**Background**

We make small drives and electronics for the hobby trade, on our own assembly lines and with our own toolroom. Kit makers and model shops ask us for a standard-size radio-control servo for model cars, boats and aircraft. It turns a horn to the angle that the receiver commands, and the horn pulls a steering or rudder rod. We plan 100,000 a year and can spread tooling over that volume.

**Goals**

- 0.5 N m at stall and 250 degrees a second, at 4.8 V.
- A steady pull of 1.7 kg on a rod at 10 mm radius.
- Pulses of 1 to 2 ms every 20 ms, centred on 1.5 ms, command 60 degrees each way. Hard stops no nearer than 75 degrees each way.
- Free play at the horn of 1 degree or less with the motor held.
- A stall at full torque must not damage the drive.
- Works cost of 5 US dollars or less, complete with lead and horn.

**Constraints**

- Fits a 39.5 x 19.5 mm cut-out in plates 1.5 to 3 mm thick, and goes in with its lead attached.
- Mounting pattern 48 x 10 mm, for the usual rubber grommets: 5 mm seats with 4 mm open mouths.
- At most 30 mm deep below the mounting face and 20 mm high above it, horn and its fastener included.
- At most 45 g with lead and plug.
- Output spline of 23 teeth, 5.8 mm across, so that customers' own horns fit.
- Three-pole plug at 2.54 mm pitch, for 0.64 mm square pins.
- Works up to 60 °C, as in a closed model in the sun.
- No more than one manual adjustment per unit on the line.

## Design

**What half a newton metre asks of a small motor**

A brushed motor 15 mm across and 16 mm long fits the body's width. At 4.8 V it runs free at 9,800 rpm and gives 3.6 mN m at stall, of which some 3.5 remain behind the transistors. With 90% for each of four meshes, 0.5 N m needs a ratio of at least 0.5 / (0.0035 x 0.656) = 218. The speed, 250 degrees a second or 41.7 rpm, allows at most 9,800 / 41.7 = 235. The train must land between the two.

Four spur stages of 9:51, 11:49, 9:35 and 11:25 give 223:1. Three stages would save a gear, but with an equal 6.1:1 in each, an 11-tooth pinion of module 0.6 needs a 67-tooth wheel, 40 mm across. The body is under 19.5 mm wide.

**Folding four stages into a 39.5 mm hole**

Laid out in a line, the centres add up to 9 + 9 + 9 + 11 = 38 mm. With the motor's radius and the last wheel's, that is 53.5 mm, far too long. So the train doubles back between two axes. The first and third gears share a middle pin, and the second turns above the motor. Motor and output are then 20 mm apart.

The second gear has to cross the motor pinion. A hood over the pinion carries a short pin, and the second gear is a bell that covers the hood. The 25-tooth output wheel, 16.05 mm across, sets the body's width: it clears the walls by about 0.2 mm.

**Teeth that must live through a stall**

At stall the last mesh carries 500 N mm / 7.5 mm = 67 N. The modules grow with the load, from 0.3 in the first two stages to 0.4 and 0.6, and the faces from 1.0 to about 4 mm. With one pair of teeth taking everything, I estimate 94 MPa at the output wheel's roots. Acetal yields at about 68 MPa, so the output gear is glass-filled PBT and the third gear glass-filled nylon. The first and second gears see an estimated 63 and 66 MPa. Acetal would just bear that at room temperature, but at 60 °C it yields at only about 50 MPa. So these two are moulded in PEEK, dearer but good for about 80 MPa at that heat.

Metal gears would be stronger, but heavier, and cutting three compound gears works against the 5 dollar aim. At 100,000 a year they are injection moulded from a gate on the axis, and the three compound gears have their bores reamed to 1.52 mm for bought, ground 1.5 mm pins; 1.53 mm would add 0.17 degrees of free play at the horn. Only the motor pinion is metal: hobbed brass, since 0.375 mm of rim has to hold a press fit.

A 15.6 mm PEEK wheel grows about 0.015 mm in radius over 40 K. That takes 0.011 mm of backlash, which the two fast meshes' 0.084 and 0.06 mm easily cover. The slow ones, whose play shows at the horn, get 0.04 and 0.036 mm.

**Carrying the output and reading its angle**

At stall a rod at 10 mm pulls with 50 N, some 7 mm above the upper bearing's middle. With about 11 mm between bearings, the upper one takes 50 x 18.3 / 11.2 = 82 N and the lower one 32 N, before the tooth load is added. The upper bearing is a 6 x 10 x 2.5 mm ball bearing. The lower one, 5 x 9 x 2.5 mm, sits between the gear's skirt and a moulded boss, with crush ribs at both rings. A skirt running straight on the boss would be cheaper, but two moulded faces need 0.08 mm between them, and the bearings' share of the free play would be 0.5 degrees. A 6 mm boss, for two equal bearings, would stand in the first gear's way as it slides under its hood.

The boss is hollow, because the potentiometer's shaft comes up through it. On the third gear's axis the potentiometer would turn 120 x 25 / 11 = 273 degrees, beyond its 220 degree track, and would miss the last mesh's play. On the output the loop sees the horn's real angle. A small acetal fork in the output gear pinches the shaft's blade and loads it with little but turning.

**A stop that meets the case**

A lug on the output wheel meets two ribs under the top case's shoulder, 90 degrees each way. At stall the contact carries 500 / 5.9 = 85 N on 1.45 x 2.2 mm, or 27 MPa.

**Three case parts round one deck**

A two-part case would need a loose gear plate, with its own position error. Instead the middle case has a deck moulded across it, which seats the motor, both pins and the output boss in one piece. The motor's seat and the pin sockets are held within 0.1 mm. The top case closes the gear room and carries the mounting tabs; the bottom cover closes the board's room. All three are moulded in PA6-GF30, with 1 mm side walls on the case and 0.5 degrees of draft on its main walls. That draft brings the foot to 38.6 x 18.9 mm. Four 2 x 28 mm thread-forming screws clamp the stack from below.

**Board and lead**

One 0.8 mm board runs nearly the whole length and carries a servo chip and four bridge transistors. The motor's two tabs and the potentiometer's three legs are soldered straight into it, so neither needs loose wires, which saves cost and line time. The lead leaves through a rubber grommet low in the output end wall. The grommet stands out 3 mm, so the servo goes into its cut-out tilted, lead first. About 115 mm of lead lies outside; a distant receiver needs an extension.

**Building and opening it**

The pinion is pressed on the motor and passes up through the motor's seat. Motor and potentiometer are screwed in, then the board goes on with its lead and grommet and is soldered. The first gear slides under the hood and both pins are pressed in. Second gear, output gear with its fork and lower bearing, third gear, upper bearing and top case follow from above. The output gear has to be pressed down, since the boss's ribs grip the lower bearing. That force passes through the bearing's balls and could dent its rings. The neutral is set at a trimmer under the board before the cover closes. The label, horn and horn screw come last. For service, the horn comes off and the four case screws free both covers. The output and third gears are pulled out together, the lower bearing with them or after them, then the second; the first stays under the hood until the middle pin is pulled.

**Against the brief**

- Stall torque: to be tested. The train gives 0.0035 x 223 x 0.656 = 0.51 N m, which leaves very little for friction in the output's bearings.
- Speed: to be tested. The motor alone would give 264 degrees a second, which leaves 5% for friction.
- Steady 1.7 kg: tooth stresses are a third of those at stall; motor heating to be tested.
- Pulse command: to be tested, once the chip's pin order and timing values are confirmed.
- Stops: met, 90 degrees each way against 75.
- Free play: missed. I estimate 0.5 degrees from the teeth, 0.33 from the gear bores and 0.14 from the output bearings, 0.97 in all. The bearings' share is 0.018 mm at 7.5 mm radius, from up to 0.013 mm of play in each and 0.02 mm round the upper one. The loop corrects what the potentiometer sees. But the middle pin may also stand 0.05 mm too far from the output, which adds 2 x 0.05 x tan 20° = 0.036 mm at 7.5 mm radius, or 0.28 degrees, and makes it 1.25. Bores up to 0.03 mm off centre in the second and third gears add 0.022 mm in the same way, or 0.17 degrees: 1.42 in all. So both pins' sockets must be corrected in the moulds after trial shots, and even then 1.14 degrees are left. The bores must also be centred within about 0.005 mm, or 0.14 degrees be saved elsewhere in the train.
- Stall without damage: to be tested. The PEEK gears have an estimated margin of 80 / 66 = 1.2 at 60 °C. The stalled motor puts 4.8 W into its 3.5 g rotor, about 3 K a second at first, so the time it survives must be worked out and the board given a cut-off to match.
- Cut-out: the body fits, 38.6 x 18.9 mm in 39.5 x 19.5. Tilting it in needs an estimated 39.4 mm in a 3 mm plate, to be tested.
- Mounting pattern, seats, spline size and plug: met, 48 x 10 mm, 5 mm with 4 mm mouths, 23 teeth on 5.8 mm, and three poles at 2.54 mm for 0.64 mm pins. The push fit of customers' own horns is to be tested.
- Depth and height: met, 26.4 of 30 and 17.8 of 20 mm.
- Mass: met, 38.5 of 45 g (pieces 36.5, lead 2).
- 60 °C: to be tested. At full stall the first and second gears, in PEEK, bear an estimated 1.2 times their stress at that heat. The two glass-filled gears soften too, and I have no figure for them there; one must be found and set against the 94 MPa before release.
- One adjustment: met, the neutral.
- Cost: not costed. Moulded gears and the directly soldered board serve it; the second ball bearing and the PEEK add to it.

Some weak spots stay open. There is no clutch or current limit, so a crash, or a run into the stop at full speed, can break teeth. Kit makers must be asked whether their linkages have a servo saver for the crash; the blow at the stop is still to be worked out. A 6 V pack would raise the stall torque by a quarter, which the PEEK gears have no margin for at 60 °C: 66 x 1.25 = 82.5 MPa against about 80. The label must rule it out. The seams and the ball bearings are not sealed; whether boats need that is another question for the kit makers. The motor fits either way round and must go in by its polarity mark, so the line needs a check under power before soldering.

The correction of the pins' sockets isn't in the model that follows, since only trial shots can give its size; nor are the truer bores. Three steps hold up the release:

1. Correct both pins' sockets and the gear bores, then measure the free play on the loosest servos of a trial batch. Check on the same batch that the lower bearings still run smoothly once pressed on.
2. Find the glass-filled gears' strength at 60 °C, then stall a servo with trial gears at that heat, and watch the motor's heat too, to set the cut-off.
3. Cost the servo, with both ball bearings and the PEEK gears.

design.py (build123d, millimetres) builds the pieces and their assembly, and ends with product, the parts list, where each made piece names the folder of its shop programs. Its other words: bodies: what moves as one, the first standing still; joins: how the copies of a body hold; joints: a tree, each at 0 in the pose drawn; flexible: thin and springy; stops: copies that meet at the end of a range; couples: gears, screws, belts and cables; cables: drawn only; order: each copy with the way it comes from, and how far; show: about six seconds of the product at work; stands: false if it is held, hung or bolted down; mounted: what a wall, door or bench holds; yearly: how many are made in a year; spec: the ratings, loads, sizes and flows of such a product; drives: what moves each axis; tools: tool points with their payload; tolerances: datums, sizes and fits that matter, by piece. Part 1 of 2:

FILE: design.py
"""Standard-size analog radio-control servo: 0.5 N m and 250 degrees a second at 4.8 V.

Y runs along the case toward the output, Z up. The three case parts share one origin, the middle of the underside.
"""

from collections import namedtuple
from math import acos, atan2, cos, degrees, hypot, isclose, pi, radians, sin, tan

from build123d import *


# Moulding
DRAFT = 0.5
SLOPE = tan(radians(DRAFT))
WALL = 1.0
RIB = 0.9
BLEND = 0.3  # inside corners
LEAD_IN = 0.3

# Fits
SLIP = 0.05  # gap between faces that only locate
PLAY = 0.15  # gap where nothing may bind
SNUG = 0.02  # on the diameter, round the motor's nose and the bearing
FLOAT = 0.1  # under and over each gear
STACK_GAP = 0.5  # between faces of gears on different axes; half of it is left when they float toward each other
CRUSH, CRUSH_R = 0.045, 0.4  # how far a crush rib stands into its mate, and its radius

# Case
LENGTH, WIDTH, HEIGHT = 38.3, 18.6, 35
CORNER_R = 1.3
Z_COVER, Z_SEAM, Z_SHOULDER, Z_TURRET = 2, 23, 32.5, 37
SEAM_BREAK = 0.1
SHOULDER_R = 0.5
LIP_T, LIP_H = 0.4, 0.5
COVER_FLOOR, COVER_RIM = 0.9, 1.5
RECESS, RECESS_H, RECESS_R = 4.1, 1.2, 1.5  # at each corner, for a screw head
SCREW_INSET = 1.9
SCREW_X, SCREW_Y = WIDTH / 2 - SCREW_INSET, LENGTH / 2 - SCREW_INSET
POST_R = 2.1

# Mounting tabs, for a 48 x 10 pattern round a 39.5 x 19.5 cut-out
Z_TAB, TAB_T, TAB_SPAN, TAB_W, TAB_R = 26.4, 2.5, 54.7, 18.3, 1.0
MOUNT_X, MOUNT_Y, SEAT_D, MOUTH_W = 10, 48, 5, 4
TAB_RIB_T, TAB_RIB_ROOT, TAB_RIB_TIP = 1.4, 2.7, 1.3
TAB_FILLET, TAB_EDGE = 0.5, 0.2
SEAM_GROW = (Z_SEAM - Z_TAB) * SLOPE
FOOT_GROW = SEAM_GROW + (Z_SEAM - Z_COVER) * SLOPE

# Label platform and turret
PLATFORM_W, BULGE_D, PLATFORM_EDGE = 15.3, 17.3, 0.25
Y_RAMP_FOOT, Y_RAMP_TOP = -18.1, -13.7
LABEL_W, LABEL_L, LABEL_R, LABEL_T, Y_LABEL = 13.8, 9.1, 1.2, 0.1, -8.6
LABEL_MARGIN = 0.15
TURRET_D, TURRET_EDGE = 12.1, 0.5
GUSSET_T, GUSSET_REACH, GUSSET_TOE, GUSSETS = 1.2, 8.4, 0.6, 3

# Gear train. Pairs are (pinion, wheel): teeth, profile shifts, and tip diameters, which leave a land of a quarter module or more
# Thinning (the gear's share of the backlash) and root room (under the other gear's tips) are in modules.
# The two fast stages have the most of both: their unfilled wheels grow when warm, and their backlash hardly shows at the horn.
Stage = namedtuple("Stage", "module centres teeth shifts tips thinning root_room")
MOTOR_MESH = Stage(0.3, 9, (9, 51), (0.5, -0.5), (3.55, 15.55), (0.03, 0.25), (0.35, 0.35))
FIRST_MESH = Stage(0.3, 9, (11, 49), (0.4, -0.4), (4.07, 15.05), (0.15, 0.05), (0.4, 0.25))
SECOND_MESH = Stage(0.4, 9, (9, 35), (0.6, -0.06), (4.77, 14.8), (0.03, 0.07), (0.25, 0.2))
OUTPUT_MESH = Stage(0.6, 11, (11, 25), (0.4, -0.045), (8.2, 16.05), (0.03, 0.03), (0.25, 0.2))
PINION, WHEEL = 0, 1
PRESSURE_ANGLE = 20
TIP_ROOM = 0.25


def ratio(mesh):
    return mesh.teeth[WHEEL] / mesh.teeth[PINION]


OUTPUT_INSET = 9.3
Y_OUTPUT = LENGTH / 2 - OUTPUT_INSET
Y_MIDDLE = Y_OUTPUT - OUTPUT_MESH.centres
Y_MOTOR = Y_MIDDLE - MOTOR_MESH.centres
TRAVEL = 180
POSE = 2.5

# Board and motor
BOARD_W, BOARD_L, BOARD_T, Z_BOARD = 16.4, 36.1, 0.8, 2.3
BOARD_NOTCH, BOARD_R, BOARD_SHORT = 3.1, 1.0, 0.9  # it ends short at the grommet
MOTOR_D, MOTOR_L, MOTOR_SHAFT_D, MOTOR_SHAFT_L = 15, 16, 1.5, 2.6
KNURL_TEETH, KNURL_ROOT, KNURL_D = 12, 1.44, 1.52  # a light knurl, drawn at its largest: a higher one would split the brass pinion's thin rim
MOTOR_NOSE_D, MOTOR_NOSE_H, MOTOR_TAIL = 4, 0.6, 1
ARMATURE_D, ARMATURE_L, COMMUTATOR_D, COMMUTATOR_L, MOTOR_END = 10.4, 8.5, 3, 3, 3.2
MOTOR_SCREW_D, MOTOR_SCREW_L, MOTOR_SCREW_PITCH = 1.6, 3, 10
MOTOR_TAB_W, MOTOR_TAB_T, MOTOR_TAB_L, MOTOR_TAB_PITCH = 1.0, 0.3, 1.8, 10
MOTOR_TAB_HOLE, BOARD_MOTOR_HOLE = 1.2, 4.4
POCKET_DEPTH, LEDGE_T = 6, 1.1
MOTOR_GAP = 0.1  # over the board; the tabs take up the scatter before they are soldered
Z_BOARD_TOP = Z_BOARD + BOARD_T
Z_MOTOR = Z_BOARD_TOP + MOTOR_GAP + MOTOR_L  # the motor's face, and the deck's underside
DECK_T = 1.0
Z_DECK = Z_MOTOR + DECK_T

# Gears, from the deck up
# Teeth and pins run in grease, which is not drawn
PIN_D, LONG_PIN, SHORT_PIN = 1.5, 15.8, 9.8  # needle rollers, drawn at their longest (h13), since both ends stand in blind sockets
GEAR_BORE = PIN_D + 0.02  # reamed, since the pins are bought ground
PIN_PRESS = 0.015  # each pin is pressed to the floor of its socket in the deck; its top is a push fit in the top case
PIN_BOSS_D, PIN_FLOOR, PIN_LEAD_IN = 3.6, 0.8, 0.2  # the socket round a pin, its floor and its mouth
Z_PIN_TOP = 34.1
PINION_H, PINION_BORE, Z_PINION = 1.9, MOTOR_SHAFT_D - 0.01, Z_MOTOR + MOTOR_NOSE_H + PLAY
FIRST_FACE, SECOND_FACE, THIRD_FACE, OUTPUT_FACE = 1.0, 1.7, 4.2, 4.1
Z_FIRST = Z_DECK + 0.3
Z_SECOND = Z_FIRST + FIRST_FACE + STACK_GAP
Z_THIRD = Z_SECOND + SECOND_FACE + STACK_GAP
THIRD_PINION_H = OUTPUT_FACE + STACK_GAP
Z_TRAIN_TOP = Z_THIRD + THIRD_PINION_H + THIRD_FACE
FIRST_H, SECOND_H = Z_THIRD - SLIP - Z_FIRST, Z_TRAIN_TOP - Z_SECOND
HOOD_D, Z_HOOD = 6.2, Z_PINION + PINION_H + 2 * PLAY  # over the motor pinion; its ceiling
HOOD_LAP = 0.25  # how far the short pin's boss overhangs the first wheel
BELL_BORE, BELL_D, BELL_DEPTH, BELL_H = 6.8, 8.8, 4.9, 6.1
NECK_D, SECOND_PINION_H = 5.4, THIRD_FACE + STACK_GAP  # a plain neck on the bell keeps the pinion's teeth short
THIRD_DISH_D, THIRD_DISH_DEPTH = 9.6, 1.5

# Output gear, its supports and its stops
OUTPUT_WEB, OUTPUT_RIM_D, OUTPUT_HUB_D, Z_OUTPUT = 2.1, 10.4, 6.7, Z_THIRD
SKIRT_D, SKIRT_SEAT, Z_SKIRT = 11, 3.2, Z_SECOND  # the skirt takes the lower bearing down the deck's boss, close to its root
BOSS_D, BOSS_BORE = 5.42, 3.3  # below the bearing; a thicker boss would stand in the first gear's way
LUG_W, LUG_REACH, STOP_T, STOP_BRACE = 2.4, 6.6, 1.2, 3.5
LUG_H = Z_SHOULDER - WALL - Z_OUTPUT - OUTPUT_FACE - STACK_GAP  # of the lug on the wheel, and of the stops under the shoulder
BEARING_BORE, BEARING_D, BEARING_W, Z_BEARING = 6, 10, 2.5, Z_TRAIN_TOP + STACK_GAP  # MR106, open
LOWER_BORE, LOWER_D, LOWER_OUTER_BORE, Z_LOWER = 5, 9, 7.8, Z_SKIRT + 0.3  # MR95, open, as wide as the upper one
BEARING_OUTER_BORE, JOURNAL_RIBS = 8.6, 12
SPLINE_TEETH, SPLINE_D, SPLINE_ROOT, SPLINE_L = 23, 5.8, 5.2, 3.5

# Potentiometer: centred by its collar, clocked by its pocket, screwed by two ears, with three legs down to the board
POT_W, POT_H, POT_PLATE, POT_EAR_D, POT_SCREW_PITCH = 9, 4.5, 0.8, 3.8, 12.6
POT_COLLAR_D, POT_COLLAR_H, POT_PAD = 4, 1, 0.8  # the deck is thicker by the pad over it
POT_SHAFT_D, POT_BLADE_T, POT_BLADE_L, POT_SHAFT_L = 3, 1.2, 3, 8.6
POT_LEG_D, POT_LEG_PITCH, POT_LEG_HOLE, POT_LEG_TAIL, X_POT_LEGS = 0.6, 2, 0.9, 0.8, -3.5
Z_POT = Z_MOTOR - POT_PAD - FLOAT  # its face

# The potentiometer's drive: a fork in the output gear, whose jaws pinch the blade with 1.5 N and pass on nothing but its turning
FORK_W, FORK_T, FORK_L, FORK_BACK = 3.8, 3, 5.6, 0.8
JAW_T, JAW_ROOM, JAW_GRIP, JAW_NOSE_R = 0.8, 0.25, 0.12, 0.5
FORK_PRESS = 0.08
Z_FORK = Z_SKIRT + SKIRT_SEAT + 0.3  # the jaws' tips

# Horn
Z_HORN, Z_HORN_TOP, HORN_T, HORN_TIP_T, HUB_D = 38, 43.1, 2.5, 1.7, 8.6
LONG_SPAN, SHORT_SPAN, ARM_TIP_R, ARM_ROOT = 30.5, 27, 2.4, 3.9
ARM_FILLET, HORN_EDGE = 2, 0.3
HORN_SEAT_D, HORN_SEAT_DEPTH = 6.6, 0.3
SPLINE_GRIP = 0.04  # the socket is so much smaller than the spline: a push fit without play
ROD_RADIUS = 10  # where the load is rated
MARK_D, MARK_FIRST, MARK_PITCH, MARK_EDGE = 1.0, 7, 2, 2  # drill marks under the arms, and the least way from one to the tip

# Thread-forming screws: shank, length, pitch, head, head height
CASE_SCREW = (2, 28, 0.6, 3.7, 1.1)
HORN_SCREW = (2.6, 8, 0.9, 6.3, 1.4)
POT_SCREW = (2, 5, 0.6, 3.7, 1.1)
PILOT = 0.85  # of the screw's diameter, in filled resins
CLEAR = 0.2  # over it
HORN_PILOT = 2.2  # drilled

# Lead, grommet and plug
CORE_D, CORE_PITCH, WIRE_HOLE = 1.1, 1.15, 0.8
Z_LEAD = Z_BOARD_TOP + CORE_D / 2  # level with the board and just over the seam, so that the case tilts lead first into its cut-out
LEAD_PAD_PITCH, X_LEAD_PADS, Y_LEAD_PADS = 1.7, -0.7, 13.6
NOTCH_W, NOTCH_H = 5.6, 2 * (Z_LEAD - Z_COVER)
WAIST_H, PASSAGE_H = NOTCH_H + 0.5, CORE_D + SLIP  # as moulded the grommet slides onto the cores; squeezed by the cover, it grips them
FLANGE, FLANGE_T, FLANGE_H, SLEEVE_L, FUNNEL = 0.7, 0.8, NOTCH_H - 2 * SLIP, 2.2, 0.6
Y_END_WALL = LENGTH / 2 + FOOT_GROW - (Z_LEAD - Z_COVER) * SLOPE
PLUG_L, PLUG_W, PLUG_H, PLUG_PITCH, PLUG_BEVEL = 14, 7.9, 2.7, 2.54, 0.7
CONTACT_W, CONTACT_L, CONTACT_PIN = 1.6, 11.5, 0.64
LEAD_RUN = [(0, 50, 6), (23, 173, 12), (19, 180, 6.5), (10, 0, 0)]  # behind the case: straight, then a left turn and its radius

UP = (Align.CENTER, Align.CENTER, Align.MIN)
DOWN = (Align.CENTER, Align.CENTER, Align.MAX)
CORNERS = [(i * SCREW_X, j * SCREW_Y) for i in (-1, 1) for j in (-1, 1)]


def level(z):
    return Plane.XY.offset(z)


def polar(radius, angle):
    return radius * cos(angle), radius * sin(angle)


def rim(shape, z):
    """The edges of a shape that lie flat at height z."""
    return shape.edges().filter_by(Plane.XY).filter_by_position(Axis.Z, z - 0.001, z + 0.001)


def sides(shape):
    return shape.faces().filter_by(Plane.XY, reverse=True)


def outline(z, grow):
    """The case's outline at height z, grown all round."""
    with BuildSketch(level(z)) as sketch:
        RectangleRounded(WIDTH + 2 * grow, LENGTH + 2 * grow, CORNER_R + grow)
    return sketch.sketch


def room(mouth, floor, grow):
    """The drafted space inside the walls and between the four screw posts, from its mouth to its floor."""
    with BuildPart() as pocket:
        with BuildSketch(level(mouth)) as plan:
            Rectangle(WIDTH + 2 * (grow - WALL), LENGTH + 2 * (grow - WALL))
            with Locations(*CORNERS):
                Circle(POST_R, mode=Mode.SUBTRACT)
            fillet(plan.vertices(), 2 * BLEND)
        extrude(amount=floor - mouth)
        draft(sides(pocket), level(mouth), DRAFT if floor > mouth else -DRAFT)
        fillet(rim(pocket, floor), BLEND)
    return pocket.part


def lips(z, grow, thickness, short):
    """Four strips inside a rectangle that is grown from the case's outline; they end short of the screw posts."""
    with BuildSketch(level(z)) as sketch:
        with GridLocations(WIDTH + 2 * grow - thickness, 0, 2, 1):
            Rectangle(thickness, 2 * (SCREW_Y - POST_R - short))
        with GridLocations(0, LENGTH + 2 * grow - thickness, 1, 2):
            Rectangle(2 * (SCREW_X - POST_R - short), thickness)
    return sketch.sketch


def teeth(z, mesh, gear):
    """The outline of a stage's pinion or wheel at height z: involute flanks, fully round roots, and a tooth on +X."""
    module, count, alpha = mesh.module, mesh.teeth[gear], radians(PRESSURE_ANGLE)
    pitch, step = module * count / 2, 2 * pi / count
    base, tip, root = pitch * cos(alpha), mesh.tips[gear] / 2, mesh.centres - mesh.tips[1 - gear] / 2 - mesh.root_room[gear] * module
    thickness = module * (pi / 2 + 2 * mesh.shifts[gear] * tan(alpha) - mesh.thinning[gear])

    def roll(radius):
        return tan(acos(min(base / radius, 1)))

    def half_tooth(radius):
        return thickness / (2 * pitch) + tan(alpha) - alpha - roll(radius) + atan2(roll(radius), 1)

    round_r = 0
    for _ in range(10):  # the round grows until it touches both flanks
        round_r = base * (step / 2 - half_tooth(root + round_r))
    start = max(roll(root + round_r) - round_r / base, 0)
    radii = [base * hypot(1, start + (roll(tip) - start) * k / 6) for k in range(7)]
    rising = [polar(r, -half_tooth(r)) for r in radii]
    falling = [polar(r, half_tooth(r)) for r in reversed(radii)]
    with BuildLine() as tooth:
        Spline(*rising)
        ThreePointArc(rising[-1], (tip, 0), falling[0])
        Spline(*falling)
        ThreePointArc(falling[-1], polar(root, step / 2), polar(radii[0], step - half_tooth(radii[0])))
    with BuildSketch(level(z)) as sketch:
        add(Face(Wire([edge.rotate(Axis.Z, degrees(k * step)) for k in range(count) for edge in tooth.edges()])))
    return sketch.sketch


def pinion(z, mesh):
    return teeth(z, mesh, PINION)


def wheel(z, mesh):
    return teeth(z, mesh, WHEEL)


def serration(z, count, root, tip):
    """The outline of a spline or a straight knurl at height z, between two diameters."""
    step = 2 * pi / count
    tooth = ((root, -0.38), (tip, -0.12), (tip, 0.12), (root, 0.38))
    with BuildSketch(level(z)) as sketch:
        Polygon(*[polar(d / 2, (k + part) * step) for k in range(count) for d, part in tooth], align=None)
    return sketch.sketch


def crush_rib(length):
    """A round rib along Z, with a lead-in at its upper end."""
    with BuildPart() as rib:
        Cylinder(CRUSH_R, length, align=UP)
        chamfer(rim(rib, length), CRUSH_R / 2)
    return rib.part


def platform(z, inset):
    """The label platform's outline at height z, with the bulge that houses the third gear."""
    with BuildSketch(level(z)) as sketch:
        with Locations((0, Y_MIDDLE)):
            Circle(BULGE_D / 2 - inset)
            Rectangle(PLATFORM_W - 2 * inset, Y_MIDDLE - Y_RAMP_FOOT - inset, align=(Align.CENTER, Align.MAX))
    return sketch.sketch


def over_ramp(inset):
    """Seen from the side: what lies above the platform's sloping end."""
    run, rise = Y_RAMP_TOP - Y_RAMP_FOOT, HEIGHT - Z_SHOULDER
    foot = Y_RAMP_FOOT + inset * hypot(run, rise) / rise
    with BuildSketch(Plane.YZ) as sketch:
        Polygon((foot - 2 * run, Z_SHOULDER - 2 * rise), (foot + 2 * run, Z_SHOULDER + 2 * rise),
                (foot - 2 * run, Z_SHOULDER + 2 * rise), align=None)
    return sketch.sketch


def hood_room():
    """Where the motor's nose and pinion stand, up through the deck."""
    with BuildPart() as pocket:
        with BuildSketch(level(Z_MOTOR)):
            with Locations((0, Y_MOTOR)):
                Circle((MOTOR_NOSE_D + SNUG) / 2)
        extrude(amount=Z_HOOD - Z_MOTOR, taper=DRAFT)
    return pocket.part


def grommet_notch():
    with BuildPart() as pocket:
        with BuildSketch(level(Z_COVER)):
            with Locations((0, LENGTH / 2)):
                Rectangle(NOTCH_W + 2 * SLIP, 4 * WALL)
        extrude(amount=NOTCH_H, taper=DRAFT)
    return pocket.part


def make_top_case():
    z_tab_top, z_ceiling, z_roof = Z_TAB + TAB_T, Z_SHOULDER - WALL, HEIGHT - WALL
    z_seat, seat_r = Z_BEARING + BEARING_W + FLOAT, (BEARING_D + SNUG) / 2

    with BuildPart() as raised:  # label platform
        extrude(platform(Z_SHOULDER, 0), HEIGHT - Z_SHOULDER, taper=DRAFT)
        extrude(over_ramp(0), WIDTH, both=True, mode=Mode.SUBTRACT)
        ramp_sides = [edge for edge in raised.edges() if edge.bounding_box().size.Y > 1 and edge.bounding_box().size.Z > 1]
        fillet(rim(raised, HEIGHT) + ramp_sides, PLATFORM_EDGE)

    with BuildPart() as collar:  # the blend from the platform up into the turret
        with BuildSketch(Plane.YZ):
            with Locations((Y_OUTPUT + TURRET_D / 2 - SLIP, HEIGHT)):
                Rectangle(2 * BLEND, 2 * BLEND)
                with Locations((BLEND, BLEND)):
                    Circle(BLEND, mode=Mode.SUBTRACT)
        revolve(axis=Axis((0, Y_OUTPUT, 0), (0, 0, 1)))
        extrude(platform(Z_SHOULDER, PLATFORM_EDGE + SLIP), Z_TURRET - Z_SHOULDER, taper=DRAFT, mode=Mode.INTERSECT)

    with BuildPart() as loft_room:  # the space under the platform
        extrude(platform(z_ceiling, WALL), z_roof - z_ceiling, taper=DRAFT)
        extrude(over_ramp(WALL), WIDTH, both=True, mode=Mode.SUBTRACT)
        with Locations(*[(x, y, z_ceiling) for x, y in CORNERS]):
            Cone(POST_R + BLEND + 0.1, POST_R + BLEND + 0.2, z_roof - z_ceiling, align=UP, mode=Mode.SUBTRACT)

    with BuildPart() as tabs:  # with open seats for rubber grommets
        with BuildSketch(level(Z_TAB)) as plan:
            RectangleRounded(TAB_W, TAB_SPAN, TAB_R)
            with GridLocations(MOUNT_X, MOUNT_Y, 2, 2):
                Circle(SEAT_D / 2, mode=Mode.SUBTRACT)
            with GridLocations(MOUNT_X, MOUNT_Y + SEAT_D, 2, 2):
                Rectangle(MOUTH_W, SEAT_D, mode=Mode.SUBTRACT)
            mouths = [v for v in plan.vertices() if isclose(abs(abs(v.X) - MOUNT_X / 2), MOUTH_W / 2, abs_tol=0.001)]
            fillet(mouths, BLEND)
        extrude(amount=TAB_T)
        draft(sides(tabs), level(Z_TAB), 2 * DRAFT)
        fillet(rim(tabs, z_tab_top), TAB_EDGE)

    with BuildPart() as tab_rib:
        with BuildSketch(level(z_tab_top)):
            with Locations((0, LENGTH / 2 - WALL / 2)):
                Rectangle(TAB_RIB_T, (TAB_SPAN - LENGTH + WALL) / 2 - TAB_EDGE - 0.1, align=(Align.CENTER, Align.MIN))
        extrude(amount=TAB_RIB_ROOT, taper=2 * DRAFT)
        with BuildSketch(Plane.YZ):
            Polygon((LENGTH / 2, z_tab_top + TAB_RIB_ROOT), (TAB_SPAN / 2, z_tab_top + TAB_RIB_TIP),
                    (TAB_SPAN / 2, z_tab_top + TAB_RIB_ROOT), align=None)
        extrude(amount=TAB_RIB_T, both=True, mode=Mode.SUBTRACT)
        fillet(tab_rib.edges().filter_by_position(Axis.Z, z_tab_top + 0.1, HEIGHT).filter_by_position(Axis.Y, LENGTH / 2 + 1, TAB_SPAN), TAB_EDGE)

    with BuildPart() as gusset:
        with BuildSketch(level(Z_SHOULDER)):
            Rectangle(GUSSET_REACH, GUSSET_T, align=(Align.MIN, Align.CENTER))
        extrude(amount=Z_TURRET - TURRET_EDGE - Z_SHOULDER, taper=2 * DRAFT)
        with BuildSketch(Plane.XZ):
            Polygon((GUSSET_REACH, Z_SHOULDER + GUSSET_TOE), (GUSSET_REACH, Z_TURRET), (TURRET_D / 2 - TURRET_EDGE, Z_TURRET), align=None)
        extrude(amount=GUSSET_T, both=True, mode=Mode.SUBTRACT)

    with BuildPart() as part:
        # Walls, drafted both ways from the tabs' underside
        extrude(outline(Z_TAB, 0), Z_SHOULDER - Z_TAB, taper=DRAFT)
        extrude(outline(Z_TAB, 0), Z_SEAM - Z_TAB, taper=DRAFT)
        fillet(rim(part, Z_SHOULDER), SHOULDER_R)

        # Tabs, blended into the end walls, each with its rib
        add(tabs.part)
        for end in (-1, 1):
            with BuildSketch(Plane.YZ):
                with Locations((end * (LENGTH / 2 - 0.1), z_tab_top)):
                    Rectangle(2 * TAB_FILLET, 2 * TAB_FILLET)
                    with Locations((end * TAB_FILLET, TAB_FILLET)):
                        Circle(TAB_FILLET, mode=Mode.SUBTRACT)
            extrude(amount=WIDTH / 2 - CORNER_R, both=True)
        with PolarLocations(0, 2):
            add(tab_rib.part)

        # Platform with its label recess, and the gusseted turret
        with BuildSketch(level(Z_SHOULDER)):
            with Locations((0, Y_OUTPUT)):
                Circle(TURRET_D / 2)
        extrude(amount=Z_TURRET - Z_SHOULDER, taper=DRAFT)
        fillet(rim(part, Z_TURRET), TURRET_EDGE)
        fillet(rim(part, Z_SHOULDER).filter_by(GeomType.CIRCLE).sort_by(SortBy.RADIUS)[-1], BLEND)
        add([raised.part, collar.part])
        with Locations((0, Y_OUTPUT)), PolarLocations(0, GUSSETS, start_angle=-90):
            add(gusset.part)
        with BuildSketch(level(HEIGHT)):
            with Locations((0, Y_LABEL)):
                RectangleRounded(LABEL_W + 2 * LABEL_MARGIN, LABEL_L + 2 * LABEL_MARGIN, LABEL_R + LABEL_MARGIN)
        extrude(amount=-LABEL_T - SLIP, mode=Mode.SUBTRACT)

        # Gear room and bearing seat
        add(room(Z_SEAM, z_ceiling, SEAM_GROW), mode=Mode.SUBTRACT)
        add(loft_room.part, mode=Mode.SUBTRACT)
        with BuildSketch(Plane.YZ):
            with Locations((Y_OUTPUT, 0)):
                Polygon((0, z_ceiling), (seat_r + SLIP, z_ceiling), (seat_r, Z_BEARING), (seat_r, z_seat),
                        (BEARING_OUTER_BORE / 2, z_seat), (BEARING_OUTER_BORE / 2, z_seat + 0.1),
                        (BEARING_BORE / 2 + 0.2, z_seat + 0.1), (BEARING_BORE / 2 + 0.2, Z_TURRET), (0, Z_TURRET), align=None)
        revolve(axis=Axis((0, Y_OUTPUT, 0), (0, 0, 1)), mode=Mode.SUBTRACT)

        # Sockets for the gear pins; a cross rib, deeper in the third gear's dish, leads the long pin's side load into the walls
        z_dish = Z_TRAIN_TOP - THIRD_DISH_DEPTH
        for length, z in ((BULGE_D - WALL, Z_TRAIN_TOP), (THIRD_DISH_D - 2 * STACK_GAP, z_dish)):
            with BuildSketch(level(z + STACK_GAP)):
                with Locations((0, Y_MIDDLE)):
                    Rectangle(length, RIB)
            extrude(amount=z_roof - z - STACK_GAP, taper=-2 * DRAFT)
        for y, z in ((Y_MIDDLE, z_dish + FLOAT), (Y_MOTOR, Z_TRAIN_TOP + FLOAT)):
            with BuildSketch(level(z_roof)):
                with Locations((0, y)):
                    Circle(PIN_BOSS_D / 2)
            extrude(amount=z - z_roof, taper=2 * DRAFT)
            with Locations((0, y, z)):
                Cylinder(PIN_D / 2, Z_PIN_TOP + FLOAT - z, align=UP, mode=Mode.SUBTRACT)
                Cone(PIN_D / 2 + PIN_LEAD_IN, PIN_D / 2, PIN_LEAD_IN, align=UP, mode=Mode.SUBTRACT)

        # Stops for the output gear's lug, each tied to the wall and braced at its inner end
        with BuildSketch(level(z_ceiling)):
            with Locations((0, Y_OUTPUT - LUG_W / 2)):
                between, behind = BEARING_D + 2 * PLAY, (Align.CENTER, Align.MAX)
                Rectangle(WIDTH - WALL, STOP_T, align=behind)
                Rectangle(between + 2 * STOP_T, STOP_BRACE, align=behind)
                Rectangle(between, STOP_BRACE, align=behind, mode=Mode.SUBTRACT)
        extrude(amount=-LUG_H)

        # Locating lips and pilot holes
        extrude(lips(Z_SEAM, SEAM_GROW - WALL + LIP_T, LIP_T, 0.5), -LIP_H)
        with Locations(*[(x, y, Z_SEAM) for x, y in CORNERS]):
            mouth_r, depth = PILOT * CASE_SCREW[0] / 2 + 0.03, z_ceiling - Z_SEAM
            Cone(mouth_r, mouth_r - depth * SLOPE, depth, align=UP, mode=Mode.SUBTRACT)
            Cone(CASE_SCREW[0] / 2 + SLIP, PILOT * CASE_SCREW[0] / 2, LEAD_IN, align=UP, mode=Mode.SUBTRACT)
    return part.part


def make_middle_case():
    pocket_r = MOTOR_D / 2 + 2 * SLIP
    z_pin_boss = Z_SECOND + BELL_DEPTH - FLOAT
    z_long_pin, z_short_pin = Z_PIN_TOP - LONG_PIN, Z_PIN_TOP - SHORT_PIN
    first_tip, socket_r = MOTOR_MESH.tips[WHEEL] / 2, (PIN_D - PIN_PRESS) / 2
    z_ears, to_end_wall = Z_POT - POT_H, OUTPUT_INSET - WALL / 2

    with BuildPart() as part:
        # Walls and gear deck
        extrude(outline(Z_COVER, FOOT_GROW), Z_SEAM - Z_COVER, taper=DRAFT)
        chamfer(rim(part, Z_SEAM) + rim(part, Z_COVER), SEAM_BREAK)
        add(room(Z_COVER, Z_MOTOR, FOOT_GROW), mode=Mode.SUBTRACT)
        add(room(Z_SEAM, Z_DECK, SEAM_GROW), mode=Mode.SUBTRACT)
        extrude(lips(Z_SEAM, SEAM_GROW - WALL + LIP_T + SLIP, WALL, 0.3), -LIP_H - SLIP, mode=Mode.SUBTRACT)
        extrude(lips(Z_COVER, FOOT_GROW - WALL + LIP_T + SLIP, WALL, 0.3), LIP_H + SLIP, mode=Mode.SUBTRACT)

        # Under the deck: the motor's pocket
        with BuildSketch(level(Z_MOTOR)):
            with Locations((0, Y_MOTOR)):
                Circle(pocket_r + RIB + 0.1)
                Rectangle(WIDTH, MOTOR_D * 1.2, align=(Align.CENTER, Align.MIN), mode=Mode.INTERSECT)
                with Locations((0, MOTOR_D / 3)):
                    Rectangle(WIDTH, MOTOR_D, align=(Align.CENTER, Align.MAX), mode=Mode.SUBTRACT)
                    Rectangle(WIDTH - WALL, RIB + 0.1, align=(Align.CENTER, Align.MIN))
                Circle(pocket_r, mode=Mode.SUBTRACT)
        extrude(amount=-POCKET_DEPTH, taper=DRAFT)

        # The potentiometer's pocket and screw bosses, tied to three walls and the long pin's boss: a box that braces the output's boss
        with BuildSketch(level(Z_MOTOR)):
            with Locations((0, Y_OUTPUT)):
                RectangleRounded(POT_W + 2 * (SLIP + WALL), POT_W + 2 * (SLIP + WALL), WALL)
                SlotCenterToCenter(POT_SCREW_PITCH, POT_EAR_D, rotation=90)
                Rectangle(POT_EAR_D, to_end_wall, align=(Align.CENTER, Align.MIN))
                Rectangle(WIDTH - WALL, LEDGE_T)
        extrude(amount=z_ears - Z_MOTOR, taper=DRAFT)
        with BuildSketch(level(Z_MOTOR - POT_PAD)):
            with Locations((0, Y_OUTPUT)):
                RectangleRounded(POT_W + 2 * SLIP, POT_W + 2 * SLIP, 2 * BLEND)
        extrude(amount=z_ears - Z_MOTOR + POT_PAD, taper=-DRAFT, mode=Mode.SUBTRACT)
        with BuildSketch(level(Z_MOTOR)):
            with Locations((0, Y_MIDDLE)):
                Circle(PIN_BOSS_D / 2)
                Rectangle(RIB, Y_OUTPUT - POT_SCREW_PITCH / 2 - Y_MIDDLE, align=(Align.CENTER, Align.MIN))
            with Locations((0, Y_MOTOR)):
                Circle(pocket_r + 0.1, mode=Mode.SUBTRACT)
        extrude(amount=z_long_pin - PIN_FLOOR - Z_MOTOR, taper=DRAFT)

        # Ribs that guide the motor and end as ledges for the board
        with BuildSketch(level(Z_MOTOR)):
            for y in (Y_MOTOR, Y_OUTPUT):
                with Locations((0, y)):
                    Rectangle(WIDTH - WALL, LEDGE_T)
                    Rectangle(2 * pocket_r, LEDGE_T, mode=Mode.SUBTRACT)
        extrude(amount=Z_BOARD_TOP - Z_MOTOR, taper=DRAFT)

        # On the deck: the hood over the motor pinion, open toward the first gear, with the short pin's boss
        with BuildSketch(level(Z_DECK)):
            with Locations((0, Y_MOTOR)):
                Circle(HOOD_D / 2)
            with Locations((0, Y_MIDDLE)):
                Circle(first_tip + TIP_ROOM, mode=Mode.SUBTRACT)
        extrude(amount=Z_HOOD + RIB - Z_DECK, taper=2 * DRAFT)
        add(hood_room(), mode=Mode.SUBTRACT)
        with BuildSketch(level(Z_HOOD)):
            with Locations((0, Y_MOTOR)):
                Circle(PIN_BOSS_D / 2)
            with Locations((0, Y_MIDDLE)):
                Circle(first_tip - HOOD_LAP, mode=Mode.SUBTRACT)
        extrude(amount=z_pin_boss - Z_HOOD, taper=DRAFT)

        # The first gear's thrust pad, and the boss that carries the output gear, ribbed to three walls
        with Locations((0, Y_MIDDLE, Z_DECK)):
            Cylinder(PIN_BOSS_D / 2, Z_FIRST - FLOAT - Z_DECK, align=UP)
        with BuildSketch(Plane.YZ) as boss:
            with Locations((Y_OUTPUT, 0)):
                z_top, root_r, journal_r = Z_SKIRT + SKIRT_SEAT - FLOAT, BOSS_D / 2 + 0.02, LOWER_BORE / 2 - SLIP
                Polygon((0, Z_MOTOR), (root_r + 2 * BLEND, Z_MOTOR), (root_r + 2 * BLEND, Z_DECK), (root_r, Z_DECK), (BOSS_D / 2, Z_SKIRT),
                        (journal_r, Z_SKIRT), (journal_r, z_top - 0.2), (journal_r - 0.2, z_top), (0, z_top), align=None)
            fillet(boss.vertices().sort_by_distance((root_r + Y_OUTPUT, Z_DECK, 0))[0], BLEND)
        revolve(axis=Axis((0, Y_OUTPUT, 0), (0, 0, 1)))
        with Locations((0, Y_OUTPUT, Z_SKIRT)), PolarLocations(LOWER_BORE / 2 + CRUSH - CRUSH_R, JOURNAL_RIBS):
            add(crush_rib(Z_LOWER + BEARING_W - Z_SKIRT))
        with BuildSketch(level(Z_DECK)):
            with Locations((0, Y_OUTPUT)):
                Rectangle(WIDTH - WALL, WALL)
                Rectangle(WALL, to_end_wall, align=(Align.CENTER, Align.MIN))
        extrude(amount=Z_SKIRT - STACK_GAP - Z_DECK, taper=2 * DRAFT)

        # Holes, and the notch for the lead's grommet
        with Locations((0, Y_OUTPUT, Z_MOTOR - POT_PAD)):
            Hole(BOSS_BORE / 2)
            Cylinder((POT_COLLAR_D + SLIP) / 2, POT_COLLAR_H, align=UP, mode=Mode.SUBTRACT)
            Cone(POT_COLLAR_D / 2 + LEAD_IN, POT_COLLAR_D / 2, LEAD_IN, align=UP, mode=Mode.SUBTRACT)
        for y, floor, top in ((Y_MIDDLE, z_long_pin, Z_FIRST - FLOAT), (Y_MOTOR, z_short_pin, z_pin_boss)):
            with Locations((0, y, top)):
                Cylinder(socket_r, top - floor, align=DOWN, mode=Mode.SUBTRACT)
                Cone(socket_r, socket_r + PIN_LEAD_IN, PIN_LEAD_IN, align=DOWN, mode=Mode.SUBTRACT)
        with Locations((0, Y_OUTPUT, z_ears)), GridLocations(0, POT_SCREW_PITCH, 1, 2):
            Cylinder(PILOT * POT_SCREW[0] / 2, POT_SCREW[1], align=UP, mode=Mode.SUBTRACT)
            Cone(POT_SCREW[0] / 2 + SLIP, PILOT * POT_SCREW[0] / 2, LEAD_IN, align=UP, mode=Mode.SUBTRACT)
        with Locations((0, Y_MOTOR, Z_MOTOR)), GridLocations(MOTOR_SCREW_PITCH, 0, 2, 1):
            Cylinder((MOTOR_SCREW_D + CLEAR) / 2, DECK_T, align=UP, mode=Mode.SUBTRACT)
        with BuildSketch(level(Z_COVER)):
            with Locations(*CORNERS):
                Circle(CASE_SCREW[0] / 2 + SLIP + (Z_SEAM - Z_COVER) * SLOPE)
        extrude(amount=Z_SEAM - Z_COVER, taper=DRAFT, mode=Mode.SUBTRACT)
        add(grommet_notch(), mode=Mode.SUBTRACT)
    return part.part


def make_bottom_cover():
    with BuildPart() as part:
        extrude(outline(Z_COVER, FOOT_GROW), -Z_COVER, taper=2 * DRAFT)
        fillet(rim(part, 0), 0.2)

        # Dish for the parts under the board, whose rim catches the board in a knock
        with BuildSketch(level(Z_COVER)):
            Rectangle(WIDTH + 2 * (FOOT_GROW - COVER_RIM), LENGTH + 2 * (FOOT_GROW - COVER_RIM))
            with GridLocations(WIDTH, LENGTH, 2, 2):
                RectangleRounded(2 * (RECESS + RIB), 2 * (RECESS + RIB), RECESS_R + RIB, mode=Mode.SUBTRACT)
        extrude(amount=COVER_FLOOR - Z_COVER, taper=2 * DRAFT, mode=Mode.SUBTRACT)
        fillet(rim(part, COVER_FLOOR), BLEND)

        # Locating lips, left out where the grommet sits
        extrude(lips(Z_COVER, FOOT_GROW - WALL + LIP_T, LIP_T, 0.5), LIP_H)
        add(grommet_notch(), mode=Mode.SUBTRACT)

        # Corner recesses and screw holes
        with BuildSketch():
            with GridLocations(WIDTH + 2 * FOOT_GROW, LENGTH + 2 * FOOT_GROW, 2, 2):
                RectangleRounded(2 * RECESS, 2 * RECESS, RECESS_R)
        extrude(amount=RECESS_H, taper=2 * DRAFT, mode=Mode.SUBTRACT)
        with Locations(*CORNERS):
            Hole((CASE_SCREW[0] + CLEAR) / 2)
    return part.part


def make_label():
    with BuildPart() as part:
        with BuildSketch():
            RectangleRounded(LABEL_W, LABEL_L, LABEL_R)
        extrude(amount=LABEL_T)
    return part.part


def make_motor_pinion():
    with BuildPart() as part:
        extrude(pinion(0, MOTOR_MESH), PINION_H)
        Hole(PINION_BORE / 2)
        Cone(PINION_BORE / 2 + 0.1, PINION_BORE / 2, 0.1, align=UP, mode=Mode.SUBTRACT)
    return part.part


def make_first_gear():
    with BuildPart() as part:
        extrude(wheel(0, MOTOR_MESH), FIRST_FACE)
        extrude(pinion(FIRST_FACE, FIRST_MESH), FIRST_H - FIRST_FACE)
        Hole(GEAR_BORE / 2)
        Cone(GEAR_BORE / 2 + LEAD_IN, GEAR_BORE / 2, LEAD_IN, align=UP, mode=Mode.SUBTRACT)
    return part.part


def make_second_gear():
    with BuildPart() as part:
        extrude(wheel(0, FIRST_MESH), SECOND_FACE)

        # The bell that covers the deck's hood
        with BuildSketch(level(SECOND_FACE)):
            Circle(BELL_D / 2)
        extrude(amount=BELL_H - SECOND_FACE, taper=2 * DRAFT)
        fillet(rim(part, BELL_H), 2 * BLEND)
        fillet(rim(part, SECOND_FACE).sort_by(SortBy.LENGTH)[-1], BLEND)
        with BuildSketch():
            Circle(BELL_BORE / 2)
        extrude(amount=BELL_DEPTH, taper=2 * DRAFT, mode=Mode.SUBTRACT)
        fillet(rim(part, BELL_DEPTH), BLEND)

        with BuildSketch(level(BELL_H)):
            Circle(NECK_D / 2)
        extrude(amount=SECOND_H - SECOND_PINION_H - BELL_H, taper=2 * DRAFT)
        extrude(pinion(SECOND_H, SECOND_MESH), -SECOND_PINION_H)
        Hole(GEAR_BORE / 2)
        with Locations((0, 0, BELL_DEPTH)):
            Cone(GEAR_BORE / 2 + LEAD_IN, GEAR_BORE / 2, LEAD_IN, align=UP, mode=Mode.SUBTRACT)
    return part.part


def make_third_gear():
    top = THIRD_PINION_H + THIRD_FACE
    with BuildPart() as part:
        extrude(pinion(0, OUTPUT_MESH), THIRD_PINION_H)
        extrude(wheel(THIRD_PINION_H, SECOND_MESH), THIRD_FACE)
        with BuildSketch(level(top)):
            Circle(THIRD_DISH_D / 2)
        extrude(amount=-THIRD_DISH_DEPTH, taper=4 * DRAFT, mode=Mode.SUBTRACT)
        fillet(rim(part, top - THIRD_DISH_DEPTH), BLEND)
        Hole(GEAR_BORE / 2)
        Cone(GEAR_BORE / 2 + LEAD_IN, GEAR_BORE / 2, LEAD_IN, align=UP, mode=Mode.SUBTRACT)
    return part.part


def make_output_gear():
    skirt, shoulder, spline = Z_SKIRT - Z_OUTPUT, Z_BEARING - Z_OUTPUT, Z_HORN - Z_OUTPUT
    journal_r, top = BEARING_BORE / 2 - SLIP, spline + SPLINE_L
    dish = (OUTPUT_FACE - OUTPUT_WEB) / 2
    seat, seat_r = Z_LOWER + BEARING_W - Z_SKIRT, LOWER_D / 2 + SLIP
    with BuildPart() as part:
        # Wheel, dished from above; the lower bearing's seat hollows it from below
        extrude(wheel(0, OUTPUT_MESH), OUTPUT_FACE)
        with BuildSketch(level(OUTPUT_FACE)):
            Circle(OUTPUT_RIM_D / 2)
        extrude(amount=-dish, taper=4 * DRAFT, mode=Mode.SUBTRACT)

        # Skirt, hub, bearing journal and spline
        with BuildSketch(Plane.XZ):
            Polygon((0, skirt), (SKIRT_D / 2 - SLIP, skirt), (SKIRT_D / 2, 0), (OUTPUT_HUB_D / 2 + SLIP, OUTPUT_FACE - dish),
                    (OUTPUT_HUB_D / 2, shoulder), (journal_r, shoulder), (SPLINE_D / 2 + 0.01, spline), (0, spline), align=None)
        revolve(axis=Axis.Z)
        fillet(rim(part, OUTPUT_FACE - dish) + [rim(part, 0).sort_by(SortBy.LENGTH)[-1]], BLEND)
        extrude(serration(spline, SPLINE_TEETH, SPLINE_ROOT, SPLINE_D), SPLINE_L, taper=DRAFT)
        with BuildSketch(Plane.XZ):
            Polygon((SPLINE_ROOT / 2 - 0.1, top), (SPLINE_D / 2 + 0.1, top - 0.5), (SPLINE_D / 2 + 0.1, top), align=None)
        revolve(axis=Axis.Z, mode=Mode.SUBTRACT)

        # Crush ribs that grip the bearing, each with a lead-in
        with Locations((0, 0, shoulder)), PolarLocations(BEARING_BORE / 2 + CRUSH - CRUSH_R, JOURNAL_RIBS):
            add(crush_rib(BEARING_W))

        # Stop lug
        with BuildSketch(level(OUTPUT_FACE - dish)):
            Rectangle(LUG_W, LUG_REACH, align=(Align.CENTER, Align.MIN))
        extrude(amount=dish + LUG_H, taper=DRAFT)

        # Room for the deck's boss, the lower bearing's seat with its crush ribs, and the pocket for the potentiometer's drive
        with Locations((0, 0, skirt)):
            Cylinder(LOWER_OUTER_BORE / 2, SKIRT_SEAT, align=UP, mode=Mode.SUBTRACT)
            Cylinder(seat_r, seat, align=UP, mode=Mode.SUBTRACT)
            Cone(seat_r + LEAD_IN, seat_r, LEAD_IN, align=UP, mode=Mode.SUBTRACT)
        with Locations((0, 0, skirt + seat)), PolarLocations(LOWER_D / 2 - CRUSH + CRUSH_R, JOURNAL_RIBS):
            add(crush_rib(BEARING_W).rotate(Axis.X, 180))
        with BuildSketch(level(Z_FORK + FORK_L - Z_OUTPUT)):
            Rectangle(FORK_W - FORK_PRESS, FORK_T + SLIP)
        extrude(amount=Z_SKIRT + SKIRT_SEAT - Z_FORK - FORK_L, taper=-DRAFT, mode=Mode.SUBTRACT)

        # Pilot for the horn screw, through to the pocket
        with Locations((0, 0, top)):
            Hole(HORN_PILOT / 2)
            Cone(HORN_PILOT / 2, HORN_PILOT / 2 + LEAD_IN, LEAD_IN, align=DOWN, mode=Mode.SUBTRACT)
    return part.part


def make_potentiometer_drive():
    """Lies flat: the jaws' tips are at Y = 0, and the back is toward +Y."""
    outside = FORK_W / 2 - JAW_ROOM
    inside, nose = outside - JAW_T, POT_BLADE_T / 2 - JAW_GRIP + JAW_NOSE_R
    with BuildPart() as part:
        with BuildSketch() as fork:
            Rectangle(2 * outside, FORK_L, align=(Align.CENTER, Align.MIN))
            with Locations((0, FORK_L)):
                RectangleRounded(FORK_W, FORK_BACK, JAW_ROOM, align=(Align.CENTER, Align.MAX))
            SlotOverall(2 * (FORK_L - FORK_BACK), 2 * inside, rotation=90, mode=Mode.SUBTRACT)
            with Locations((0, JAW_NOSE_R + 0.1)), GridLocations(2 * nose, 0, 2, 1):  # round noses lead the blade in and bear on its flats
                Circle(JAW_NOSE_R)
            chamfer(fork.vertices().group_by(Axis.Y)[0], 0.1)
        extrude(amount=FORK_T)
    return part.part


def make_horn():
    top = Z_HORN_TOP - Z_HORN
    under = top - HORN_T
    with BuildPart() as part:
        # Two long and two short arms, each tapering from the root to a round tip
        with BuildSketch(level(under)) as arms:
            for span, turn in ((LONG_SPAN, 0), (SHORT_SPAN, 90)):
                reach = span / 2 - ARM_TIP_R
                lean = atan2(ARM_ROOT, ARM_ROOT - reach) - acos(ARM_TIP_R / hypot(reach - ARM_ROOT, ARM_ROOT))
                x, y = polar(ARM_TIP_R, lean)
                with PolarLocations(0, 2, start_angle=turn):
                    Polygon((0, 0), (ARM_ROOT, -ARM_ROOT), (reach + x, -y), (reach + x, y), (ARM_ROOT, ARM_ROOT), align=None)
                    with Locations((reach, 0)):
                        Circle(ARM_TIP_R)
            fillet(arms.vertices().sort_by_distance((0, 0, 0))[:4], ARM_FILLET)
        extrude(amount=HORN_T, taper=2 * DRAFT)
        with BuildSketch(Plane.XZ.rotated((0, 0, 45))):  # the arms grow thinner toward their tips
            fall = (HORN_T - HORN_TIP_T) * (LONG_SPAN - HUB_D / 2) / (LONG_SPAN / 2 - HUB_D / 2)
            Polygon((HUB_D / 2, top), (LONG_SPAN, top - fall), (LONG_SPAN, top + 1), (HUB_D / 2, top + 1), align=None)
        revolve(axis=Axis.Z, mode=Mode.SUBTRACT)
        crown = part.faces().filter_by(GeomType.CONE).sort_by(SortBy.AREA)[-1]
        fillet([edge for edge in crown.edges() if min(hypot(v.X, v.Y) for v in edge.vertices()) > HUB_D / 2 + SLIP], HORN_EDGE)

        # Hub, splined socket and screw seat
        with BuildSketch(level(under)):
            Circle(HUB_D / 2)
        extrude(amount=-under, taper=2 * DRAFT)
        fillet(rim(part, 0) + [rim(part, under).sort_by(SortBy.LENGTH)[-1]], HORN_EDGE)
        extrude(serration(0, SPLINE_TEETH, SPLINE_ROOT - SPLINE_GRIP, SPLINE_D - SPLINE_GRIP), SPLINE_L, taper=DRAFT, mode=Mode.SUBTRACT)
        Cone(SPLINE_D / 2 + 0.1, SPLINE_ROOT / 2 - 0.1, 0.5, align=UP, mode=Mode.SUBTRACT)
        with Locations((0, 0, top)):
            CounterBoreHole((HORN_SCREW[0] + CLEAR) / 2, HORN_SEAT_D / 2, HORN_SEAT_DEPTH)

        # Drill marks for the linkage
        for span, turn in ((LONG_SPAN, 0), (SHORT_SPAN, 90)):
            for radius in range(MARK_FIRST, int(span / 2 - MARK_EDGE) + 1, MARK_PITCH):
                with Locations((0, 0, under)), PolarLocations(radius, 2, start_angle=turn):
                    Cone(MARK_D / 2, MARK_D / 8, MARK_D / 2, align=UP, mode=Mode.SUBTRACT)
    return part.part


def make_grommet():
    """Along Z, outward from the end wall."""
    with BuildPart() as part:
        with BuildSketch(level(SLIP)):
            RectangleRounded(NOTCH_W, WAIST_H, BLEND)
        extrude(amount=-WALL - 2 * SLIP)
        for z, depth in ((SLIP, FLANGE_T), (-WALL - SLIP, -FLANGE_T)):
            with BuildSketch(level(z)):
                RectangleRounded(NOTCH_W + 2 * FLANGE, FLANGE_H, FLANGE)
            extrude(amount=depth, taper=10)
        with BuildSketch(level(SLIP + FLANGE_T)):
            RectangleRounded(NOTCH_W, FLANGE_H - 0.3, FLANGE)
        extrude(amount=SLEEVE_L, taper=4)

        # The passage for the three cores, with a funnel at its inner end
        with BuildSketch():
            SlotOverall(2 * CORE_PITCH + PASSAGE_H, PASSAGE_H)
        extrude(amount=2 * SLEEVE_L, both=True, mode=Mode.SUBTRACT)
        with BuildSketch(level(FUNNEL - WALL - SLIP - FLANGE_T)):
            SlotOverall(2 * CORE_PITCH + PASSAGE_H, PASSAGE_H)
        extrude(amount=-FUNNEL, taper=-30, mode=Mode.SUBTRACT)
    return part.part


def board_outline():
    with BuildSketch() as sketch:
        Rectangle(BOARD_W, BOARD_L)
        with GridLocations(BOARD_W, BOARD_L, 2, 2):
            RectangleRounded(2 * BOARD_NOTCH, 2 * BOARD_NOTCH, BOARD_R, mode=Mode.SUBTRACT)
        with Locations((0, BOARD_L / 2)):
            Rectangle(BOARD_W, 2 * BOARD_SHORT, mode=Mode.SUBTRACT)
        with Locations((0, Y_MOTOR)):
            Circle(BOARD_MOTOR_HOLE / 2, mode=Mode.SUBTRACT)
    return sketch.sketch


def make_board():
    with BuildPart() as part:
        extrude(board_outline(), BOARD_T)
        with Locations((0, Y_MOTOR)), GridLocations(MOTOR_TAB_PITCH, 0, 2, 1):
            Hole(MOTOR_TAB_HOLE / 2)
        with Locations((X_LEAD_PADS, Y_LEAD_PADS)), GridLocations(LEAD_PAD_PITCH, 0, 3, 1):
            Hole(WIRE_HOLE / 2)
        with Locations((X_POT_LEGS, Y_OUTPUT)), GridLocations(0, POT_LEG_PITCH, 1, 3):
            Hole(POT_LEG_HOLE / 2)
    return part.part


# Bought parts


def make_motor_can():
    with BuildPart() as part:
        Cylinder(MOTOR_D / 2, MOTOR_L, align=DOWN)
        fillet(rim(part, 0), 0.7)
        Cylinder(MOTOR_NOSE_D / 2, MOTOR_NOSE_H, align=UP)
        chamfer(rim(part, MOTOR_NOSE_H), 0.2)
        with Locations((0, 0, -MOTOR_L)):
            Cylinder(MOTOR_NOSE_D / 2, MOTOR_TAIL, align=DOWN)
            with GridLocations(MOTOR_TAB_PITCH, 0, 2, 1):
                Box(MOTOR_TAB_T, MOTOR_TAB_W, MOTOR_TAB_L, align=DOWN)
        with Locations((0, 0, MOTOR_NOSE_H)):
            Cylinder(MOTOR_SHAFT_D / 2 + 0.02, MOTOR_L + MOTOR_NOSE_H, align=DOWN, mode=Mode.SUBTRACT)
        with Locations((0, 0, SLIP - MOTOR_END)):
            Cylinder(ARMATURE_D / 2 + 0.3, ARMATURE_L + COMMUTATOR_L + 2 * SLIP, align=DOWN, mode=Mode.SUBTRACT)
        with GridLocations(MOTOR_SCREW_PITCH, 0, 2, 1):
            Cylinder(MOTOR_SCREW_D / 2, MOTOR_SCREW_L, align=DOWN, mode=Mode.SUBTRACT)
    return part.part


def make_motor_rotor():
    with BuildPart() as part:
        with Locations((0, 0, MOTOR_SHAFT_L)):
            Cylinder(MOTOR_SHAFT_D / 2, MOTOR_SHAFT_L + MOTOR_L - 0.1, align=DOWN)
        chamfer(rim(part, MOTOR_SHAFT_L), 0.15)
        extrude(serration(MOTOR_SHAFT_L - LEAD_IN, KNURL_TEETH, KNURL_ROOT, KNURL_D), 2 * LEAD_IN - PINION_H)
        with BuildSketch(level(-MOTOR_END)):  # three wound poles
            Circle(ARMATURE_D / 2)
            with PolarLocations(ARMATURE_D / 2, 3):
                Rectangle(ARMATURE_D / 2, 1.2, mode=Mode.SUBTRACT)
        extrude(amount=-ARMATURE_L)
        with Locations((0, 0, -MOTOR_END - ARMATURE_L)):
            Cylinder(COMMUTATOR_D / 2, COMMUTATOR_L, align=DOWN)
    return part.part


def make_potentiometer():
    back, leg_end = -POT_H - POT_PLATE, Z_BOARD - POT_LEG_TAIL - Z_POT
    with BuildPart() as part:
        with BuildSketch():
            RectangleRounded(POT_W, POT_W, 0.8)
        extrude(amount=back)
        Cylinder(POT_COLLAR_D / 2, POT_COLLAR_H, align=UP)
        chamfer(rim(part, 0).filter_by(lambda edge: not edge.is_closed) + rim(part, POT_COLLAR_H), 0.2)
        with BuildSketch(level(back)):
            SlotCenterToCenter(POT_SCREW_PITCH, POT_EAR_D, rotation=90)
            with GridLocations(0, POT_SCREW_PITCH, 1, 2):
                Circle((POT_SCREW[0] + CLEAR) / 2, mode=Mode.SUBTRACT)
        extrude(amount=POT_PLATE)
        with Locations((X_POT_LEGS, 0, leg_end)), GridLocations(0, POT_LEG_PITCH, 1, 3):
            Cylinder(POT_LEG_D / 2, back - leg_end, align=UP)
        chamfer(rim(part, leg_end), POT_LEG_D / 3)
        with Locations((0, 0, POT_COLLAR_H)):
            Cylinder(POT_SHAFT_D / 2 + 0.02, POT_COLLAR_H + POT_H - 1, align=DOWN, mode=Mode.SUBTRACT)
        with Locations((0, 0, -1)):
            Cylinder(POT_W / 2 - 0.9, 1.2, align=DOWN, mode=Mode.SUBTRACT)
    return part.part

def make_potentiometer_shaft():
    with BuildPart() as part:
        with Locations((0, 0, POT_SHAFT_L)):
            Cylinder(POT_SHAFT_D / 2, POT_SHAFT_L + POT_H - 1.1, align=DOWN)
            with GridLocations(POT_BLADE_T + POT_SHAFT_D, 0, 2, 1):
                Box(POT_SHAFT_D, POT_SHAFT_D, POT_BLADE_L, align=DOWN, mode=Mode.SUBTRACT)
        chamfer(rim(part, POT_SHAFT_L), LEAD_IN)
        with Locations((0, 0, -1.05)):
            Cylinder(POT_W / 2 - 1, 1.1, align=DOWN)
    return part.part


def ring(bore, outside):
    with BuildPart() as part:
        Cylinder(outside / 2, BEARING_W, align=UP)
        Hole(bore / 2)
        chamfer(rim(part, 0) + rim(part, BEARING_W), 0.1)
    return part.part


def make_bearing_inner_ring():
    # The balls and the cage are drawn as one with this ring
    return ring(BEARING_BORE, BEARING_OUTER_BORE - 0.1)


def make_bearing_outer_ring():
    return ring(BEARING_OUTER_BORE, BEARING_D)


def make_lower_bearing_inner_ring():
    return ring(LOWER_BORE, LOWER_OUTER_BORE - 0.1)


def make_lower_bearing_outer_ring():
    return ring(LOWER_OUTER_BORE, LOWER_D)


def dowel(length):
    with BuildPart() as part:
        Cylinder(PIN_D / 2, length, align=UP)
        chamfer(rim(part, 0) + rim(part, length), 0.15)
    return part.part


def make_long_pin():
    return dowel(LONG_PIN)


def make_short_pin():
    return dowel(SHORT_PIN)


def cross_screw(d, length, head_d, head_h, recess_d):
    """A screw with a domed head and a cross recess; the head bears on Z = 0."""
    edge, depth = 0.4 * head_h, 0.85 * head_h
    crown = ((head_d / 2) ** 2 + (head_h - edge) ** 2) / (2 * (head_h - edge))
    with BuildPart() as part:
        with BuildSketch(Plane.XZ):
            with BuildLine():
                Polyline((0, head_h), (0, -length), (0.35 * d, -length), (d / 2, 0.3 * d - length), (d / 2, 0), (head_d / 2, 0), (head_d / 2, edge))
                RadiusArc((head_d / 2, edge), (0, head_h), -crown)
            make_face()
        revolve(axis=Axis.Z)
        for plane in (Plane.XZ, Plane.YZ):
            with BuildSketch(plane):
                Polygon((-recess_d / 2, head_h), (-recess_d / 6, head_h - depth), (recess_d / 6, head_h - depth), (recess_d / 2, head_h), align=None)
            extrude(amount=recess_d / 10, both=True, mode=Mode.SUBTRACT)
        with Locations((0, 0, head_h)):
            Cone(recess_d / 8, recess_d / 3.5, depth, align=DOWN, mode=Mode.SUBTRACT)
    return part.part


def forming_screw(screw, recess_d):
    d, length, _, head_d, head_h = screw
    return cross_screw(d, length, head_d, head_h, recess_d)


def make_case_screw():
    return forming_screw(CASE_SCREW, 2.0)


def make_horn_screw():
    return forming_screw(HORN_SCREW, 3.8)


def make_motor_screw():
    return cross_screw(MOTOR_SCREW_D, MOTOR_SCREW_L, 3.2, 1.3, 1.7)


def make_potentiometer_screw():
    return forming_screw(POT_SCREW, 2.0)


def make_plug_housing():
    """Along X from the face where the wires enter."""
    with BuildPart() as part:
        Box(PLUG_L, PLUG_W, PLUG_H, align=(Align.MIN, Align.CENTER, Align.CENTER))
        chamfer(part.edges().filter_by(Axis.X).group_by(Axis.Z)[0], PLUG_BEVEL)
        with GridLocations(0, PLUG_PITCH, 1, 3):
            Box(PLUG_L - 1, CONTACT_W + SLIP, CONTACT_W + SLIP, align=(Align.MIN, Align.CENTER, Align.CENTER), mode=Mode.SUBTRACT)
            Box(PLUG_L, 1, 1, align=(Align.MIN, Align.CENTER, Align.CENTER), mode=Mode.SUBTRACT)
            with Locations((PLUG_L / 2, 0, 0)):  # latch windows
                Box(2.5, 1.3, PLUG_H, align=UP, mode=Mode.SUBTRACT)
    return part.part


def make_plug_contact():
    with BuildPart() as part:
        Box(CONTACT_L, CONTACT_W, CONTACT_W, align=(Align.MIN, Align.CENTER, Align.CENTER))
        with Locations((CONTACT_L, 0, 0)):
            Box(CONTACT_L / 2, CONTACT_PIN, CONTACT_PIN, align=(Align.MAX, Align.CENTER, Align.CENTER), mode=Mode.SUBTRACT)
    return part.part


# Places


def meshed(angle, mesh, toward):
    """The angle of a stage's pinion when its wheel stands at `angle`; the pinion lies `toward` that way."""
    return toward + 180 - (180 - (toward - angle) * mesh.teeth[WHEEL]) / mesh.teeth[PINION]


THIRD_ANGLE = meshed(POSE, OUTPUT_MESH, -90)
SECOND_ANGLE = meshed(THIRD_ANGLE, SECOND_MESH, -90)
FIRST_ANGLE = meshed(SECOND_ANGLE, FIRST_MESH, 90)
PINION_ANGLE = meshed(FIRST_ANGLE, MOTOR_MESH, -90)
Y_SLEEVE = Y_END_WALL + SLIP + FLANGE_T + SLEEVE_L
Z_HORN_SCREW = Z_HORN_TOP - HORN_SEAT_DEPTH
CONTACT_START = PLUG_L - 1 - CONTACT_L


def lead_way():
    """The lead's middle line from the grommet on, as (x, y, z, heading): it sinks to the floor along its first straight."""
    x, y, z, heading = 0, Y_SLEEVE, Z_LEAD, 90
    way = [(x, y, z, heading)]
    for straight, turn, radius in LEAD_RUN:
        if straight:
            dx, dy = polar(straight, radians(heading))
            x, y, z = x + dx, y + dy, CORE_D / 2 + SLIP
            way.append((x, y, z, heading))
        steps = round(turn / 30)
        for _ in range(steps):
            dx, dy = polar(2 * radius * sin(radians(turn / steps / 2)), radians(heading + turn / steps / 2))
            x, y, heading = x + dx, y + dy, heading + turn / steps
            way.append((x, y, z, heading))
    return way[:-1] + [(x, y, PLUG_H / 2, heading)]


def lead_core(side):
    """One core (side -1, 0 or 1) to its contact in the plug. It starts flat on the board, where its tinned end is bent down into a hole."""
    points = [["case", [X_LEAD_PADS + side * LEAD_PAD_PITCH, Y_LEAD_PADS, Z_LEAD], [0, 1, 0]],
              ["case", [side * CORE_PITCH, Y_END_WALL - WALL - FLANGE_T, Z_LEAD], [0, 1, 0]]]
    way = lead_way()
    for k, (x, y, z, heading) in enumerate(way, 1):
        ahead = polar(1, radians(heading))
        out = side * (PLUG_PITCH if k == len(way) else CORE_PITCH)
        points.append(["case", [x + out * ahead[1], y - out * ahead[0], z], [*ahead, 0]])
    x, y, z = points[-1][1]
    return points + [["case", [x + CONTACT_START * ahead[0], y + CONTACT_START * ahead[1], z], [*ahead, 0]]]
